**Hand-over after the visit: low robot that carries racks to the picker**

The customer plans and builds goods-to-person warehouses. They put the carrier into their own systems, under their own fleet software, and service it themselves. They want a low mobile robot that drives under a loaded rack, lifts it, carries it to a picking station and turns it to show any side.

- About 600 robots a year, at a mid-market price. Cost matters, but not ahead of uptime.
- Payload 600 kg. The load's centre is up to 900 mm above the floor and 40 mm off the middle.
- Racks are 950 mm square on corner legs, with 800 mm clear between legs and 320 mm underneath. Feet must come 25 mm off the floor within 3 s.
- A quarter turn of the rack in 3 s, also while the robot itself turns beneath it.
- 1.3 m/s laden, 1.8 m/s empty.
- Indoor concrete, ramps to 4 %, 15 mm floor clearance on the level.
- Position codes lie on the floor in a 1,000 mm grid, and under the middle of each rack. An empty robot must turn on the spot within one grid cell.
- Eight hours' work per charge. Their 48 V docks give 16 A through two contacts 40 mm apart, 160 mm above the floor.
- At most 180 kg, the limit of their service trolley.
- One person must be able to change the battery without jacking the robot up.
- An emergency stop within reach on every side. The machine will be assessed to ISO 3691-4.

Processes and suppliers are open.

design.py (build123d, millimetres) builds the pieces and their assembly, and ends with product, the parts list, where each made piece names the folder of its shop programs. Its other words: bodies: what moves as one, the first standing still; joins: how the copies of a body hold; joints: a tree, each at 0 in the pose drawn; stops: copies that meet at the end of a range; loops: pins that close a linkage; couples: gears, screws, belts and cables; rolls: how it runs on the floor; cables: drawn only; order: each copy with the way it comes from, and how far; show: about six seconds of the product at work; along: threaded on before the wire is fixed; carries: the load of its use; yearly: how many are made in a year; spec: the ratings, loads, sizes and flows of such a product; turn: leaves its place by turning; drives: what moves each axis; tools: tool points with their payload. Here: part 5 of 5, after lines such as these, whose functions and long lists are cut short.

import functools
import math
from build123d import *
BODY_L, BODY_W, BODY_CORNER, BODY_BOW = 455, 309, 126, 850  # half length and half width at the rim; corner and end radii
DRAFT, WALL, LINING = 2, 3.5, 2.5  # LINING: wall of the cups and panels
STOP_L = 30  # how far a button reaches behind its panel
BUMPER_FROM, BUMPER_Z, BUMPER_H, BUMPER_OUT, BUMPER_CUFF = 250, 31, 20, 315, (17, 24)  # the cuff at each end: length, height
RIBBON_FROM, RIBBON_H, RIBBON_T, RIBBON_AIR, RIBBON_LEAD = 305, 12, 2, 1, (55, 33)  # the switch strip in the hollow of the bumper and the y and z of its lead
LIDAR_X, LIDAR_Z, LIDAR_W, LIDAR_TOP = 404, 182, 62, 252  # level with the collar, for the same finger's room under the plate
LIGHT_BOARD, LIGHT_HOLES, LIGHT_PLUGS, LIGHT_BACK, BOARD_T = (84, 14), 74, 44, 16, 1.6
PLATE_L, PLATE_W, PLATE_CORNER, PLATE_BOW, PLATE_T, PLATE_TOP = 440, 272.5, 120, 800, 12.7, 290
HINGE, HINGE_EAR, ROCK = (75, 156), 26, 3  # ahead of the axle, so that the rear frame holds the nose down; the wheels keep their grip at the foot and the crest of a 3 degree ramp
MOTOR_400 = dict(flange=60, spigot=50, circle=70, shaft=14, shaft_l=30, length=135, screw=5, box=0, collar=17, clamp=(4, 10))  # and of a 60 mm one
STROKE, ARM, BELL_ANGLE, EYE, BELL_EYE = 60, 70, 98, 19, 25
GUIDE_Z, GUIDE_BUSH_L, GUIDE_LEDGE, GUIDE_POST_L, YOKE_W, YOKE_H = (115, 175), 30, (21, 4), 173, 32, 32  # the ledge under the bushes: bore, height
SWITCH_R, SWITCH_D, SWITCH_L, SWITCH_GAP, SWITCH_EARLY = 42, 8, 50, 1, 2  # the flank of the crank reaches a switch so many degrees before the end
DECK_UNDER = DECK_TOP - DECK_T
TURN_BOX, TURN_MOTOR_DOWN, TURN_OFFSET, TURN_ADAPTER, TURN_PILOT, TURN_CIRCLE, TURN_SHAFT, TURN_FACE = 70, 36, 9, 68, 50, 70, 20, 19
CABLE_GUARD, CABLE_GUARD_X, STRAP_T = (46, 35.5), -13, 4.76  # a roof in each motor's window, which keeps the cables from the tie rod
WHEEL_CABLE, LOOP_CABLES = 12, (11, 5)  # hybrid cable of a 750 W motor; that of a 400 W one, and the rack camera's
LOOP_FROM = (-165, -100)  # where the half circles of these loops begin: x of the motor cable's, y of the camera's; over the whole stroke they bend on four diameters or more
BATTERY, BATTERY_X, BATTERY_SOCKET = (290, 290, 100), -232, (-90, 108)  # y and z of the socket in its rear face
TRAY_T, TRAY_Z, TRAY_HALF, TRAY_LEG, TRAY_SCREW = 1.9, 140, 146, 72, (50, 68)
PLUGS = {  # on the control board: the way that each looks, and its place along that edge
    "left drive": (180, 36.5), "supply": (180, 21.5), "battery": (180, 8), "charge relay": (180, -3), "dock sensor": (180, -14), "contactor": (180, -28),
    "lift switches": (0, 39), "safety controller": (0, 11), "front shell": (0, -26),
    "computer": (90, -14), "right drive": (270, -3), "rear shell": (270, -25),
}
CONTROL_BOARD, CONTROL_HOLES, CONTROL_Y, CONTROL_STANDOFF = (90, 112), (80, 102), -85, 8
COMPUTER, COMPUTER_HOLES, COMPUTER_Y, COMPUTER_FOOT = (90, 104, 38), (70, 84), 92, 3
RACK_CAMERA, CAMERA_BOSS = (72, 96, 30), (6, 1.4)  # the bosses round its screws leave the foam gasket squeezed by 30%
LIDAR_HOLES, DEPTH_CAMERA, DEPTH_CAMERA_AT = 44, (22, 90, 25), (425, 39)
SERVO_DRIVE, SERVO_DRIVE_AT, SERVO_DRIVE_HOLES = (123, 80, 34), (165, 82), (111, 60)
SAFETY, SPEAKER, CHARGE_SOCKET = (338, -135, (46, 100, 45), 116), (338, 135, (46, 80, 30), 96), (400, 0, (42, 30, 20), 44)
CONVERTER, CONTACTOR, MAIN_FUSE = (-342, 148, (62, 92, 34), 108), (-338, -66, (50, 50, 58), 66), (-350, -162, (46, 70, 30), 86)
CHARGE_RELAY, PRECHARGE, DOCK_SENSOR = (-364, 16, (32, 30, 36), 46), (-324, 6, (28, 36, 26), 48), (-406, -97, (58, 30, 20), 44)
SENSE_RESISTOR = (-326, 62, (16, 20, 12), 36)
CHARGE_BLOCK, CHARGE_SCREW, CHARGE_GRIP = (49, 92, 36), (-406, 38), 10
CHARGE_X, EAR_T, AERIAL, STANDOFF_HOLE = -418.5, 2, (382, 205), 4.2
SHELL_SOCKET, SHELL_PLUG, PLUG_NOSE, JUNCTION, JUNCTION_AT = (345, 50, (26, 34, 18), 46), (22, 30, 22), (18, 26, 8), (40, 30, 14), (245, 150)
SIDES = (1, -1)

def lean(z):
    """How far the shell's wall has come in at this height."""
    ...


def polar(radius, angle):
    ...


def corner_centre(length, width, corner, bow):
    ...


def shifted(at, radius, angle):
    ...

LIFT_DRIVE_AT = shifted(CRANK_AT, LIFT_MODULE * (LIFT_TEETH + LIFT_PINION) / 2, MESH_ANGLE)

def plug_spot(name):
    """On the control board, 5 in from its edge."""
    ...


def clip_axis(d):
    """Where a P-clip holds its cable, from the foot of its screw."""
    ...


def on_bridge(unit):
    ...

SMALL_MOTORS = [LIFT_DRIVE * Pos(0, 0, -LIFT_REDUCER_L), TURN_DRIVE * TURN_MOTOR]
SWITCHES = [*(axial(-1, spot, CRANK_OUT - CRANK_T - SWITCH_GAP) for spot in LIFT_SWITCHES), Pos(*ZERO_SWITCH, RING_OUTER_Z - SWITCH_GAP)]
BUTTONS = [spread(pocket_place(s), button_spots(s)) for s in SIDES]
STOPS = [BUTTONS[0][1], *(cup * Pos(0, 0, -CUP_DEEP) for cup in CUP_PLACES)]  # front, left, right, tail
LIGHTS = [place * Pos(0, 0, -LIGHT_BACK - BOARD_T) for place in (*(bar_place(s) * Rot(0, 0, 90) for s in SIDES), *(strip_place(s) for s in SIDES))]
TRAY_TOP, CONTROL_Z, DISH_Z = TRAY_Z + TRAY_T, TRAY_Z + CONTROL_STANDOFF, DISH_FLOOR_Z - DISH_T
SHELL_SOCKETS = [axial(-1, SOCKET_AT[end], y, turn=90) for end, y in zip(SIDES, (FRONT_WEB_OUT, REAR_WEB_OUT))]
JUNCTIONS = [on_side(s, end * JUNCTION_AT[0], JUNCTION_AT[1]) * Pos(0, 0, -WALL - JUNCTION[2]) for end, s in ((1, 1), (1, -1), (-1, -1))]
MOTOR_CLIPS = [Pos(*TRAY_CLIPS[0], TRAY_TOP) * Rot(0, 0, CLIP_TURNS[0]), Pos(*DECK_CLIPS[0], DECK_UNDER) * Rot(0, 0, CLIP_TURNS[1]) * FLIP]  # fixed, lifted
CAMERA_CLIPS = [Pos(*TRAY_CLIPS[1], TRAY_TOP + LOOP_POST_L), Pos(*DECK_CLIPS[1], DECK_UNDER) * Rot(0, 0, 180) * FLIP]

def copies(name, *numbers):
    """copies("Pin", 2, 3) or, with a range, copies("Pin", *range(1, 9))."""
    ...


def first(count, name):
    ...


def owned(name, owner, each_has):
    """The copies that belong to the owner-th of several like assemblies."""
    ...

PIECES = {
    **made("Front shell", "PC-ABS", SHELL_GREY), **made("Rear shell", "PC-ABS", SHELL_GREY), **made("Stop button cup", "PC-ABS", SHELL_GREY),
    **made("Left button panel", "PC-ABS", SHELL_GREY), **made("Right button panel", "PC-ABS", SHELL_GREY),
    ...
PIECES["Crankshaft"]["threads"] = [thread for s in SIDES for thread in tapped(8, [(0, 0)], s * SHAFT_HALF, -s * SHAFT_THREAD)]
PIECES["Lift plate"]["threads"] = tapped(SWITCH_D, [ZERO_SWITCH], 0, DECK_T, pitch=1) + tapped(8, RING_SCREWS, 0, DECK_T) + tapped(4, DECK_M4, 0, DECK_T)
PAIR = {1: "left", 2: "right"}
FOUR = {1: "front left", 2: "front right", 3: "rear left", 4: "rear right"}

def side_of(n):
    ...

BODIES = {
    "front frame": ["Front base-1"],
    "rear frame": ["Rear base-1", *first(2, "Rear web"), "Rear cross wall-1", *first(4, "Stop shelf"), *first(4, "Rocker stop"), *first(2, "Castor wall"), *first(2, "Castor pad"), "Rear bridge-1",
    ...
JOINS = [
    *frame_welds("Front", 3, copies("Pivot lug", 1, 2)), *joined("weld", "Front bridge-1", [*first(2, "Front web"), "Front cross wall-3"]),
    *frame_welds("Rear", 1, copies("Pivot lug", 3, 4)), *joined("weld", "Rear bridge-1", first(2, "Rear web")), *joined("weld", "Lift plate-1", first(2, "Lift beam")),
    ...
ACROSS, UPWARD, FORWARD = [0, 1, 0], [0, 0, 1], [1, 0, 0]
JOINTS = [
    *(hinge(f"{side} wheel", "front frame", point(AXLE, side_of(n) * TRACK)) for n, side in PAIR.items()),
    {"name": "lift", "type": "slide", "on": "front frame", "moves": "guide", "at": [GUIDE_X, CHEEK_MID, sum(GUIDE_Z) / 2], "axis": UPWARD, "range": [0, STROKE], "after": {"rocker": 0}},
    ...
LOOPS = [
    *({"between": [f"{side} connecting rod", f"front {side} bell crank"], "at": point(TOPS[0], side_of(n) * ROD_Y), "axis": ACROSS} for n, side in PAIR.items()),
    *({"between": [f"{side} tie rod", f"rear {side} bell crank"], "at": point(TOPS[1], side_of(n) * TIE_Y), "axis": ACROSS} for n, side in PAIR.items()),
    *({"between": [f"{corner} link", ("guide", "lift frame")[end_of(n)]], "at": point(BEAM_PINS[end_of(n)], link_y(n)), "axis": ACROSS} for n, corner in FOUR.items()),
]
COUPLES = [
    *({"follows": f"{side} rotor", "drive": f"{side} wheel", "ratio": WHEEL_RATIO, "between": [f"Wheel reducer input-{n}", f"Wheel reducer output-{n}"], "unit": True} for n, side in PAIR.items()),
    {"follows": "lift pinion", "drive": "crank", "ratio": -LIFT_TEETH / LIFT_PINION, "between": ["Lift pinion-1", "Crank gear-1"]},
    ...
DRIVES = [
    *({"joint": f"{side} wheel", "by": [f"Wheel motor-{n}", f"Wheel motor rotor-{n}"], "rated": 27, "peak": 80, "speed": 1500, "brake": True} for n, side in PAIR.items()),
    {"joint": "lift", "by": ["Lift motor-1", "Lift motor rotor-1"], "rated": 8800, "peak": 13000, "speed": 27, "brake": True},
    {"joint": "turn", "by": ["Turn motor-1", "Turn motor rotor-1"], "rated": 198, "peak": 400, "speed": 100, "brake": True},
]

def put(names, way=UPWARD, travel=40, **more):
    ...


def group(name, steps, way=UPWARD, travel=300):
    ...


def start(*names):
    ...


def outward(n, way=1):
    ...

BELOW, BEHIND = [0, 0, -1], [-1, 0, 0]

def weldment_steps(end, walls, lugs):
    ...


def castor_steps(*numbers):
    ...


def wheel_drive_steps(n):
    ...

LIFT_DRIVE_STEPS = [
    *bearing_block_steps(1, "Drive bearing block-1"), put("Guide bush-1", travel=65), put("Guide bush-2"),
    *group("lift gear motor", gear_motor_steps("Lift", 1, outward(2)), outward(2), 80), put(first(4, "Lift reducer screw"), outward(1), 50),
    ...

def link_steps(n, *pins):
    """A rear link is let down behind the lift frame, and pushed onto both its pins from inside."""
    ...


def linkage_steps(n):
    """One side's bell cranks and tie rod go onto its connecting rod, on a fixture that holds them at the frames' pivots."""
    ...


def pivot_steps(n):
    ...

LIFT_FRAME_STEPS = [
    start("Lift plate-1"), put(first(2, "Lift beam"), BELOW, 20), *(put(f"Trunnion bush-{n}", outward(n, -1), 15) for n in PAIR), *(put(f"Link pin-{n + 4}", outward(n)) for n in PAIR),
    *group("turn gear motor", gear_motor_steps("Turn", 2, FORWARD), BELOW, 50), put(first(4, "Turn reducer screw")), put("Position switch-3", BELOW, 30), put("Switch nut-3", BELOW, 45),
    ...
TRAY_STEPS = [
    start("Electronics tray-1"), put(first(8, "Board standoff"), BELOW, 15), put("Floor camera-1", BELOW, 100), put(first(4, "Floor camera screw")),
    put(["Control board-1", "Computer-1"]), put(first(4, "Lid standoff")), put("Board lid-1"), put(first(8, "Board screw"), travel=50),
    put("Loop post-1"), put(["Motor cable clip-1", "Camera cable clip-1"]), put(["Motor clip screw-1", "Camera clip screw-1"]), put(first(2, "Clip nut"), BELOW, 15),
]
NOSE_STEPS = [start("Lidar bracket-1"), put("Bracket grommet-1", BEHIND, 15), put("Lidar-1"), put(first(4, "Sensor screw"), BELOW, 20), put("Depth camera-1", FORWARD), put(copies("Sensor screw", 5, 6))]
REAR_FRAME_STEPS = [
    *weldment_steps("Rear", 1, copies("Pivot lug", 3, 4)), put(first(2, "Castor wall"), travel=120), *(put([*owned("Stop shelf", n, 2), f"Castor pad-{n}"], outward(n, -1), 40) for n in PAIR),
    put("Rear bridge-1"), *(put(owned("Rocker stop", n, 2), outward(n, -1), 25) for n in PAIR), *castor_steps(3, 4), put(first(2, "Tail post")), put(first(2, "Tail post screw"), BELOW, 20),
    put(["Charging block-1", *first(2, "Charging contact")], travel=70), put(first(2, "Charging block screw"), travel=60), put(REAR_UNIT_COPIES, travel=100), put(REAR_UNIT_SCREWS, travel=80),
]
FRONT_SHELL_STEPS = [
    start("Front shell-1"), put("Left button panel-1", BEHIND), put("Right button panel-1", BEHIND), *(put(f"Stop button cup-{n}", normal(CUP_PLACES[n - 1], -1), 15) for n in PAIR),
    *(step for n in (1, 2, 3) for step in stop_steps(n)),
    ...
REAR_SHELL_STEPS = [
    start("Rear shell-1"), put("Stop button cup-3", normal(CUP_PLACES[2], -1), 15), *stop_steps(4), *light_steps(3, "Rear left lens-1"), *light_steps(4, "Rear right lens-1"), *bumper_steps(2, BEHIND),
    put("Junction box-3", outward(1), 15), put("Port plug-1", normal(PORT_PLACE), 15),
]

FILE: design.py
# In service: wheels come off from the sides, and the well lifts out over the boards. The rear shell slides off backward and is unplugged; then one plug and two screws free the battery,
# which slides out under the rear bridge while the robot stands on all its wheels. With the top plate off, hood and front shell lift away, and the lift motor comes out through the right web.
# The shells are plugged in while they are held off the frames, on the slack of their looms.
# The tyres are moulded on, not pushed on, and each frame is welded, reamed and painted before anything else goes onto it
ORDER = [
    *weldment_steps("Front", 3, copies("Pivot lug", 1, 2)), put("Front bridge-1", travel=120), *(put([f"Stop shoe-{n}", f"Cable guard-{n}"], outward(n, -1), 15) for n in PAIR),
    *(put(f"Hinge bush-{n}", outward(n), 15) for n in PAIR), *castor_steps(1, 2), *wheel_drive_steps(1), *wheel_drive_steps(2),
    *group("tray", TRAY_STEPS), put(first(2, "Tray screw"), FORWARD, 20), put(copies("Tray screw", 3, 4), BEHIND, 20),
    *group("rear frame", REAR_FRAME_STEPS, BEHIND, 300), put(first(2, "Hinge shim"), travel=45),
    *(step for n in PAIR for step in (put(f"Hinge pin-{n}", outward(n)), put(owned("Hinge screw", n, 4), outward(n)))),
    *group("lift", [*LIFT_DRIVE_STEPS, *linkage_steps(1), *linkage_steps(2)]), put(first(8, "Block screw"), BELOW, 20), *(step for n in FOUR for step in pivot_steps(n)),
    put(["Safety controller-1", "Speaker-1", "Charge socket-1", *first(2, "Aerial")], travel=150), put(first(6, "Unit screw"), travel=150),
    *group("nose", NOSE_STEPS, travel=150), put(first(2, "Bracket screw"), travel=150),
    *(step for n in PAIR for step in (put(f"Servo drive-{n}", outward(n), 100), put(owned("Servo drive screw", n, 4), outward(n), 100))),
    *group("guide", [start("Guide yoke-1"), put(first(2, "Guide post"), BELOW)]), *group("lift frame", LIFT_FRAME_STEPS),
    *(step for n in PAIR for step in (put(f"Trunnion pin-{n}", outward(n), 80), *link_steps(n + 2, n + 2, n + 4))), put(first(2, "Spring pin"), FORWARD, 35),
    put("Ring hood-1", travel=100), put(first(6, "Hood screw")), put("Battery-1", BEHIND, 380), put(first(2, "Battery screw"), travel=150),
    put(first(6, "Shell post"), travel=260), put(first(6, "Post screw"), BELOW, 20),
    put(first(2, "Shell socket"), outward(2)), put(first(4, "Socket screw"), outward(2)), put(first(2, "Shell plug"), outward(2)),
    *group("front shell", FRONT_SHELL_STEPS), *group("rear shell", REAR_SHELL_STEPS, BEHIND, 480), put(first(8, "Shell screw"), travel=100),
    put("Top plate-1"), put(first(8, "Plate screw")),
    *group("well", [start("Well dish-1"), put("Camera gasket-1", BELOW, 10), put("Rack camera-1", BELOW, 10), put(first(2, "Rack camera screw"))], travel=80), put(first(4, "Dish screw")),
    *(step for n in PAIR for step in (*group(f"{PAIR[n]} wheel", [start(f"Wheel hub-{n}"), put(f"Tyre-{n}", outward(n), 60), put(owned("Wheel dowel", n, 2), outward(n, -1), 50)], outward(n), 70),
                                       put(owned("Wheel screw", n, 6), outward(n), 25))),
]

# ======== Cables
#
# Rails
#   48 V, 80 A fused: battery (51.2 V, 24 Ah) > main fuse > two-pole contactor > both servo drives, on 10 mm2 pairs. Peak 2 x 60 A for a second.
#     The precharge relay bridges the contactor through 47 ohm for a second before it closes: 1.1 A into the drives' 4 mF.
#   48 V, 25 A fused: charging block (30 A) > charge relay (40 A) > branch fuse > main fuse > battery, on 10 mm2 pairs. The dock gives 16 A at up to 58.4 V.
#     The board closes the relay once it reads the charger's voltage on the block, through the 150k sense resistor at the relay: the line to the board carries 0.4 mA at most.
#   48 V, 20 A fused: charge socket > branch fuse > main fuse, on 2.5 mm2, past every relay. A hand charger wakes a flat pack, and feeds the converter so that the brakes can be let off.
#   24 V, 10 A: branch fuse ahead of the contactor > converter > control board > computer, safety controller, lights, switches and the drives' logic. 4 A in use.
#   24 V, 2 A, for the four brakes: from the safety controller only, through two contacts in series.
#   5 V and 3.3 V: made on the control board for its own chips, and in the computer for USB.
# Loads
#   Wheel motors (18 A, 54 A peak), brakes and encoders: channel 1 of the drive on their side, by one hybrid cable each.
#   Turn motor and lift motor (10 A, 30 A peak), brakes and encoders: channel 2 of the left and of the right drive, by one hybrid cable each.
#   Drives: CAN, 24 V, brake supply, quick stop, both safe-torque-off lines and the wheel's encoder signals, through the control board.
#   Safety controller, through the control board: the two-channel chain of four stop buttons, both bumpers, the reset and brake-release buttons, the lift's down switch,
#     both wheels' encoders, the coils of contactor and precharge relay, and the contactor's mirror contact. By a lead of its own: the lidar's 24 V, safety outputs and field select.
#   Power button: a dry contact, passed through the control board to the battery's wake input. The battery switches everything on and off.
#   Lift switches, other buttons, lights, the charge relay's coil, and the CAN of battery and dock sensor: control board. Plate's zero switch: the rack camera's input.
#   Lidar's data, depth camera, floor and rack cameras, speaker and aerials: computer. There is no fan.
# Stops
#   The safety controller picks the lidar's field by the wheels' speed; the short field that passes between a rack's legs holds only at 0.3 m/s or less, with the lift down.
#   Lidar: the drives ramp down under power, and the controller watches the ramp and the standstill. It takes torque and brake supply away only if they fail.
#     Its field is 255 degrees wide, past the collar; the depth camera watches the floor ahead, under its plane, and stops the robot in the same way.
#   Stop button: the same ramp; at standstill, or after 2.2 s at the latest, brake supply, torque and contactor drop.
#   Bumper: no ramp. Torque and brake supply drop at once, by the instant outputs, also during a ramp; the contactor follows.
#     After either, they come back only when the reset button is pressed and let go while the mirror contact shows the contactor open.
#   The robot turns on the spot and leaves a rack forward. It backs only onto its dock, unladen, at 0.04 m/s, which the safety controller watches, and with the drives held to 300 N:
#     50 ms of delay and the brakes then take 2.2 of the bumper's 3 of give.
# No two plugs on the control board fit each other's sockets, and all latch.
# Each cable ends at its unit's socket. Their plugs, but for those of the shells, the sleeving in the webs' windows and the ties along frames and shells are left out

FRONT, REAR, LIFTED = "front frame", "rear frame", "lift frame"
LOOP = "loop"  # between two corners: the cable turns back in a free half circle, from one body to the next


def cable(d, *way, finish="black rubber"):
    """A cable along corners, bent to a little over three diameters. A body's name fixes the corners after it to that body."""
    runs, body = [[]], FRONT
    for item in way:
        if item == LOOP:
            runs.append([])
        elif isinstance(item, str):
            body = item
        else:
            runs[-1].append((body, Vector(item)))
    through = []
    for run, following in zip(runs, [*runs[1:], None]):
        headings = [(b - a).normalized() for (_, a), (_, b) in zip(run, run[1:])]
        for (body, at), before, after in zip(run, [headings[0], *headings], [*headings, headings[-1]]):
            reach = 3.2 * d * math.tan(math.radians(before.get_angle(after)) / 2)
            marks = [(at - before * reach, before), (at + after * reach, after)] if reach > 0.1 else [(at, after)]
            through += [(body, *mark) for mark in marks]
        if following:
            span = following[0][1] - at
            through.append((body, at + (span + after * span.length) / 2, span.normalized()))
    return {"d": d, "finish": finish, "through": [[body, [round(v, 2) for v in spot], [round(v, 4) for v in heading]] for body, spot, heading in through]}


def pair(apart, *way):
    """Plus and minus side by side; both end on the same faces."""
    corners = [k for k, item in enumerate(way) if not isinstance(item, str)]
    minus = [Vector(item) + apart if k in corners else item for k, item in enumerate(way)]
    for end, near in (corners[:2], corners[:-3:-1]):
        heading = (Vector(way[near]) - Vector(way[end])).normalized()
        minus[end] -= heading * heading.dot(Vector(apart))
    return [cable(5.5, *way, finish="red rubber"), cable(5.5, *minus)]


def leaving(place, depth, run):
    """Two corners: out of the back of a part, and straight on."""
    return [(place * Pos(0, 0, -depth - along)).position for along in (0, run)]


def button_lead(place, across=0, run=14):
    return leaving(place * Pos(across, 0), STOP_L, run)


def light_lead(n, plug, run=20):
    return leaving(LIGHTS[n - 1] * Pos(plug * LIGHT_PLUGS / 2, 0), 0, run)


def from_board(name, d, run=16):
    (x, y), z = plug_spot(name), CONTROL_Z + BOARD_T + d / 2
    return [(x, CONTROL_Y + y, z), (*shifted((x, CONTROL_Y + y), run, PLUGS[name][0]), z)]


def top_of(unit, x, y, height):
    """Two corners: out of a unit's lid, and up to this height."""
    return [(x, y, on_bridge(unit).position.Z + unit[2][2]), (x, y, height)]


def flank(unit, angle, across, z):
    """A point on the side of a unit that looks this way in plan."""
    (dx, dy), (x, y, size, _) = polar(1, angle), unit
    return x + dx * size[0] / 2 - dy * across, y + dy * size[1] / 2 + dx * across, z


def over_battery(name, d, y, z):
    """To the rear bridge, clear of the pack."""
    return [*from_board(name, d, 38), REAR, (-130, from_board(name, d)[0][1], z), (-250, y, z)]


def over_bar(y, d, to=200):
    return [(x, y, GUIDE_Z[1] + STRAP_T + d / 2) for x in (130, to)]


def from_computer(y, d):
    return [(COMPUTER[0] / 2, y, 160), (70, y, 160), *over_bar(y, d)]


def through_clip(place, d, *along):
    x, z = clip_axis(d)
    return [(place * Pos(x, y, z)).position for y in along]


def motor_loop():
    fixed, lifted = through_clip(MOTOR_CLIPS[0], LOOP_CABLES[0], 14, -40), through_clip(MOTOR_CLIPS[1], LOOP_CABLES[0], 18)
    low, high = ((LOOP_FROM[0], spot.Y, spot.Z) for spot in (fixed[-1], lifted[0]))
    return [*fixed, low, LOOP, LIFTED, high, *lifted]


def camera_loop():
    fixed, lifted = (through_clip(clip, LOOP_CABLES[1], along)[0] for clip, along in zip(CAMERA_CLIPS, (34, 24)))
    low, high = ((spot.X, LOOP_FROM[1], spot.Z) for spot in (fixed, lifted))
    return [fixed, low, LOOP, LIFTED, high, lifted]


def mirrored(side, *way):
    return [item if isinstance(item, str) else (item[0], side * item[1], item[2]) for item in way]


def drive_feed(side):
    x, y, z = flank(CONTACTOR, 90 * side, 3.5 * side, 188)
    way = mirrored(side, (x, SIDE_LANE, 180), (0, SIDE_LANE, 180), FRONT, (120, SIDE_LANE, 180), (165, 230, 180), (165, 230, DRIVE_TOP))
    return pair((7, 4 * side, 6), REAR, (x, y, z), *way)


def wheel_cable(side):
    x = WINDOW_X[1]
    way = (x, 89, 127), (x, 120, 127), (x, 170, WINDOW_Z), (x, 247, WINDOW_Z), (46, 247, WINDOW_Z), (92, 240, 100), (DRIVE_REAR, 240, 100)
    return cable(WHEEL_CABLE, *mirrored(side, *way), finish="orange rubber")


def to_drive(side):
    return mirrored(side, (WINDOW_X[2], 233, WINDOW_Z), (32, 233, WINDOW_Z), (58, 233, 88), (DRIVE_REAR, 233, 88))


def from_box(n, way, across, run=22):
    """Two corners: out of a junction box, forward (1), backward (-1) or downward (0)."""
    middle = (JUNCTIONS[n - 1] * Pos(0, 0, JUNCTION[2] / 2)).position
    heading, spot = (Vector(way, 0, 0), Vector(way * JUNCTION[0] / 2, 0, across)) if way else (Vector(0, 0, -1), Vector(across, 0, -JUNCTION[1] / 2))
    return [middle + spot + heading * along for along in (0, run)]


def round_wall(end, side, z, y, angles=(15, 40, 65, 90)):
    """Corners just inside a shell's wall, from this y at its end round to its side."""
    inset, (cx, cy) = WALL + lean(z) + 7, corner_centre(BODY_L, BODY_W, BODY_CORNER, BODY_BOW)
    corner = [(end * (cx + dx), side * (cy + dy), z) for dx, dy in (polar(BODY_CORNER - inset, angle) for angle in angles)]
    return [(end * (BODY_L - BODY_BOW + math.sqrt((BODY_BOW - inset) ** 2 - y**2)), side * y, z), *corner]


def over_socket(low, high):
    """Round the nose from right to left, under the pockets and over the charge socket."""
    return [*round_wall(1, -1, low, 85)[::-1], round_wall(1, -1, high, 35)[0], round_wall(1, 1, high, 35)[0], *round_wall(1, 1, low, 85)]


def over_tail(side):
    """From a rear light up over the castor's pad, round the web's end and over the stop button."""
    return mirrored(side, (-386, 241.5, 108), (-409, 236, 118), (-422, 180, 122), (-433, 60, 133))


def stop_lead(n, way, run):
    """Two corners: sideways out of a stop button's contact block."""
    block = (STOPS[n - 1] * Pos(0, 0, 6 - STOP_L)).position
    return [block + Vector(way) * (7.7 + along) for along in (0, run)]


def bumper_lead(end, n):
    y, z = RIBBON_LEAD
    box = from_box(n, 0, -10, 92)
    return [(end * BUMPER_X, end * y, z), (end * 434, end * y, z), *round_wall(end, end, box[1].Z, y + 35), *box[::-1]]


def shell_loom(end):
    """From a junction box to the plug, with a loop that lies beside the web and lets the shell stand off."""
    k = SIDES.index(end)
    plug = (SHELL_SOCKETS[k] * Pos(0, 0, SHELL_SOCKET[2][2] + SHELL_PLUG[2] / 2)).position - (end * SHELL_PLUG[1] / 2, 0, 0)
    return [*from_box(k + 2, 0, -10 * end, 45), (end * 108, -280, 90), (end * 108, -272, 34), (plug.X - end * 80, -266, 34), plug - (end * 30, 0, 0), plug]


def from_socket(end, height):
    """Two corners: up out of a shell's socket."""
    spot = (SHELL_SOCKETS[SIDES.index(end)] * Pos(SHELL_SOCKET[2][0] / 2, 0, SHELL_SOCKET[2][2] / 2)).position
    return [spot, (spot.X, spot.Y, height)]


SIDE_LANE, WINDOW_X, WINDOW_Z = 240, (-20, -7, 6), 135  # side by side under each cable guard: turn motor or rear shell, wheel motor, and the drive's signals
DRIVE_TOP, DRIVE_REAR = SERVO_DRIVE_AT[1] + SERVO_DRIVE[1] / 2, SERVO_DRIVE_AT[0] - SERVO_DRIVE_HOLES[0] / 2 + 7
BATTERY_PLUG, TURN_MOTOR_Z, RACK_CAMERA_Z = BATTERY_X - BATTERY[0] / 2 - 6, DECK_UNDER - TURN_MOTOR_DOWN, DISH_Z - 22
LIFT_MOTOR_LEAD, TURN_MOTOR_LEAD = (leaving(motor, MOTOR_400["length"] + 8, 36) for motor in SMALL_MOTORS)
BUMPER_X, RACK_CAMERA_REAR = BODY_L - 2, -RACK_CAMERA[0] / 2
CABLES = [
    *pair((-4, 4, 4), REAR, (BATTERY_PLUG, -90, 103), (-402, -90, 103), (-402, -164, 103), (-402, -164, 158), flank(MAIN_FUSE, 180, 2, 158)),  # battery to fuse
    *pair((6, 0, 0), REAR, flank(MAIN_FUSE, 90, -9, 163), flank(CONTACTOR, 270, -3, 163)),  # fuse to contactor
    *drive_feed(-1), *drive_feed(1),  # contactor to the drives
    *pair((0, 6, 0), REAR, (CHARGE_X + CHARGE_BLOCK[0] / 2, 13, 162), flank(CHARGE_RELAY, 180, 3, 162)),  # charging block to its relay
    *pair((6, 0, 0), REAR, *top_of(CHARGE_RELAY, -369, 10, 205), *top_of(MAIN_FUSE, -369, -140, 205)[::-1]),  # charge relay to its fuse
    cable(5, REAR, *top_of(MAIN_FUSE, -354, -150, 205), *top_of(CONVERTER, -354, 120, 205)[::-1]),  # fuse to converter
    cable(4, REAR, flank(PRECHARGE, 270, -10, 160), flank(CONTACTOR, 90, -4, 160)),  # precharge relay: across the contactor, and its coil
    cable(6, (390, CHARGE_SOCKET[2][1] / 2, 105), (390, 40, 105), (374, 80, 112), (370, 175, 116), (322, 232, 160), (270, 245.5, 186), (175, 245.5, 186), (125, 245.5, 171),
          REAR, (0, 245.5, 171), (-304, 245.5, 171), (-304, -100, 174), (-304, -165, 165), flank(MAIN_FUSE, 0, -3, 165)),  # charge socket to its fuse
    cable(5, *over_battery("supply", 5, -50, 153), (-285, -46, 153), (-285, 130, 156), flank(CONVERTER, 0, -18, 156)),  # 24 V to the control board

    wheel_cable(1), wheel_cable(-1),
    cable(LOOP_CABLES[0], *LIFT_MOTOR_LEAD, (LIFT_DRIVE_AT[0], LIFT_MOTOR_LEAD[1].Y, 162), (202, -234, 162), (202, -234, DRIVE_TOP), finish="orange rubber"),  # lift motor
    cable(LOOP_CABLES[0], (200, 236, DRIVE_TOP), (200, 236, 166), (150, 271, 172), (70, 271, 176), (26, 256, 176), (WINDOW_X[0], 256, WINDOW_Z), (WINDOW_X[0], 174, WINDOW_Z),
          *motor_loop(), (-55, 84, TURN_MOTOR_Z), (TURN_MOTOR_LEAD[1].X, 84, TURN_MOTOR_Z), *TURN_MOTOR_LEAD[::-1], finish="orange rubber"),  # turn motor
    cable(5, *from_board("left drive", 5, 20), (-60, -10, WINDOW_Z), (-60, 90, WINDOW_Z + 1.5), (WINDOW_X[2], 112, WINDOW_Z + 1.5), (WINDOW_X[2], 170, WINDOW_Z), *to_drive(1)),
    cable(5, *from_board("right drive", 5, 14), (WINDOW_X[2], -176, WINDOW_Z), *to_drive(-1)),

    cable(8, *from_board("safety controller", 8, 24), *over_bar(-66, 8), (280, -66, 174), *top_of(SAFETY, 326, -104, 174)[::-1], finish="yellow rubber"),
    cable(4, (LIDAR_X - 12, -3.5, LIDAR_Z), (LIDAR_X - 12, -3.5, 159), (338, -3.5, 159), *top_of(SAFETY, 342, -110, 164)[::-1], finish="yellow rubber"),  # lidar's supply and safety lines
    cable(5, *over_battery("contactor", 5, -75, 162), (-285, CONTACTOR[1], 162), flank(CONTACTOR, 0, 0, 162)),
    cable(3, *over_battery("dock sensor", 3, -105, 153), flank(DOCK_SENSOR, 0, -8, 153)),
    cable(3, *over_battery("charge relay", 3, -70, 146), (-275, -66, 146), (-275, SENSE_RESISTOR[1], 148), flank(SENSE_RESISTOR, 0, 0, 148)),  # the resistor is potted into the relay's lead,
    cable(3, REAR, flank(SENSE_RESISTOR, 180, 0, 150), (-354, SENSE_RESISTOR[1], 150), flank(CHARGE_RELAY, 90, -10, 156)),  # which goes on to its coil and to the tap
    cable(3, *over_battery("battery", 3, -110, 156.5), (-362, -113, 154), (-394, -137, 154), (-394, -137, 116), (-394, -104, 116), (BATTERY_PLUG, -104, 116)),

    cable(3, *(Vector(spot) + (0, 2, 0) for spot in from_board("lift switches", 3, 30)), *leaving(SWITCHES[1], SWITCH_L, 26)[::-1]),
    cable(3, *(Vector(spot) - (0, 2, 0) for spot in from_board("lift switches", 3, 30)), *over_bar(-56, 3, 225), *leaving(SWITCHES[0], SWITCH_L, 16)[::-1]),
    cable(3, LIFTED, *leaving(SWITCHES[2], SWITCH_L, 11), (-100, -60, 190), (-60, -42, RACK_CAMERA_Z - 4), (RACK_CAMERA_REAR, -36, RACK_CAMERA_Z - 4)),  # zero switch

    cable(7, *from_board("front shell", 7, 22), (100, -79, 174), *over_bar(-79, 7), (290, -79, 175), (306, -150, 176), *from_socket(1, 176)[::-1]),
    cable(6, REAR, *from_socket(-1, 148), (-130, -240, WINDOW_Z), FRONT, (WINDOW_X[0], -240, WINDOW_Z), (WINDOW_X[0], -176, WINDOW_Z), *from_board("rear shell", 6, 14)[::-1]),
    cable(7, *shell_loom(1)), cable(6, REAR, *shell_loom(-1)),
    cable(6, *from_box(2, 0, 10, 75), *over_socket(60, 134), *from_box(1, 0, 10, 75)[::-1]),  # between the front shell's boxes
    *(cable(4, *stop_lead(n + 1, FORWARD, 34), *from_box(n, -1, 0)[::-1], finish="yellow rubber") for n in PAIR),
    cable(4, *button_lead(STOPS[0], 0, 34), (345, 215, 160), *from_box(1, 1, 8, 40)[::-1], finish="yellow rubber"),
    cable(4, REAR, *stop_lead(4, outward(2), 14), *round_wall(-1, -1, 100, 70, (15, 28, 45, 65, 90)), *from_box(3, -1, -6, 16)[::-1], finish="yellow rubber"),
    cable(3, *bumper_lead(1, 1)), cable(3, REAR, *bumper_lead(-1, 3)),
    *(cable(3, *button_lead(BUTTONS[1][k], -3), *button_lead(BUTTONS[1][k + 1], 3)[::-1]) for k in (0, 1)),
    cable(3, *button_lead(BUTTONS[0][0], 3), (372, 145, 170), *button_lead(BUTTONS[0][2], -3)[::-1]),
    *(cable(4, *button_lead(BUTTONS[n - 1][2], 3 * side_of(n), 16), (362, side_of(n) * 236, 150), *from_box(n, 1, -2, 40)[::-1]) for n in PAIR),
    *(cable(4, *from_box(n, 1, -10, 40), *light_lead(n, 1, 26)[::-1]) for n in PAIR),
    cable(4, REAR, *from_box(3, -1, 6, 36), (-338, -272, 110), *light_lead(4, 1, 13)[::-1]),
    cable(4, REAR, *light_lead(4, -1, 13), *over_tail(-1), *over_tail(1)[::-1], *light_lead(3, 1, 13)[::-1]),

    cable(5, *from_board("computer", 5), (-14, COMPUTER_Y - COMPUTER[1] / 2, CONTROL_Z + BOARD_T + 2.5)),
    cable(4, (0, 0, TRAY_Z), (0, 0, 158), (0, COMPUTER_Y - COMPUTER[1] / 2, 158)),  # floor camera
    cable(5, (-28, COMPUTER_Y - COMPUTER[1] / 2, 174), (-28, 20, 174), (-28, -48, 181), *camera_loop(),
          (-125, -46, 234), (-74, -46, RACK_CAMERA_Z + 6), (-54, -26, RACK_CAMERA_Z + 12), (RACK_CAMERA_REAR, -26, RACK_CAMERA_Z + 12)),  # rack camera
    cable(5, *from_computer(52, 5), (280, 52, 168), (335, 4, 156), (LIDAR_X - 12, 4, 156), (LIDAR_X - 12, 4, LIDAR_Z)),  # lidar's data
    cable(4, *from_computer(60, 4), (262, 60, 166), (365, 56, 162), (390, 30, 167), (DEPTH_CAMERA_AT[0] - DEPTH_CAMERA[0] / 2, 30, 167)),  # depth camera
    cable(3, *from_computer(68, 3), (300, 68, 168), *top_of(SPEAKER, 328, 168, 160)[::-1]),
    cable(3, *from_computer(76, 3), (290, 76, 168), (308, 186, 136), (328, AERIAL[1], 99), (AERIAL[0] - 10, AERIAL[1], 99)),
    cable(3, *from_computer(82, 3), (250, 82, 180), (285, 84, 180), (284, 30, 176), (290, -10, 148), (308, -186, 136), (328, -AERIAL[1], 99), (AERIAL[0] - 10, -AERIAL[1], 99)),
]

PAYLOAD = 600
product = {
    "name": "Under-rack lifting warehouse mobile robot (AMR), 600 kg",
    "yearly": 600,
    "pieces": PIECES,
    "bodies": BODIES,
    "joins": JOINS,
    "joints": JOINTS,
    "loops": LOOPS,
    "couples": COUPLES,
    "stops": [{"joint": "rocker", "at": way * ROCK, "between": [f"Stop shoe-{n}", pad]} for n in PAIR for way, pad in zip(SIDES, owned("Rocker stop", n, 2))],
    "drives": DRIVES,
    "tools": [{"on": "Top plate-1", "at": [0, 0, PLATE_TOP], "payload_kg": PAYLOAD}],
    "carries": [{"on": ["Top plate-1"], "newtons": PAYLOAD * 9.81}],
    "rolls": {"along": FORWARD, "wheels": [[f"{side} wheel", f"Tyre-{n}"] for n, side in PAIR.items()] + [[f"{corner} castor wheel", f"Castor wheel-{n}"] for n, corner in FOUR.items()]},
    "cables": CABLES,
    "order": ORDER,
    "show": [
        {"move": {"roll": 300, "rocker": 1, "lift": 0}, "seconds": 0.7},
        {"move": {"roll": 600, "rocker": 0, "lift": 0}, "seconds": 0.7},
        {"move": {"lift": STROKE, "rocker": 0}, "seconds": 1.3},
        {"move": {"turn": 180, "rocker": 0}, "seconds": 1.8},
        {"move": {"roll": 1200, "rocker": 0}, "seconds": 1.3},
        {"move": {"lift": 0, "rocker": 0}, "seconds": 1.3},
    ],
    "spec": {"size": [922, 2 * BUMPER_OUT, PLATE_TOP], "grams": 150000, "volts": 48, "watts": 140, "run_hours": 8},
}
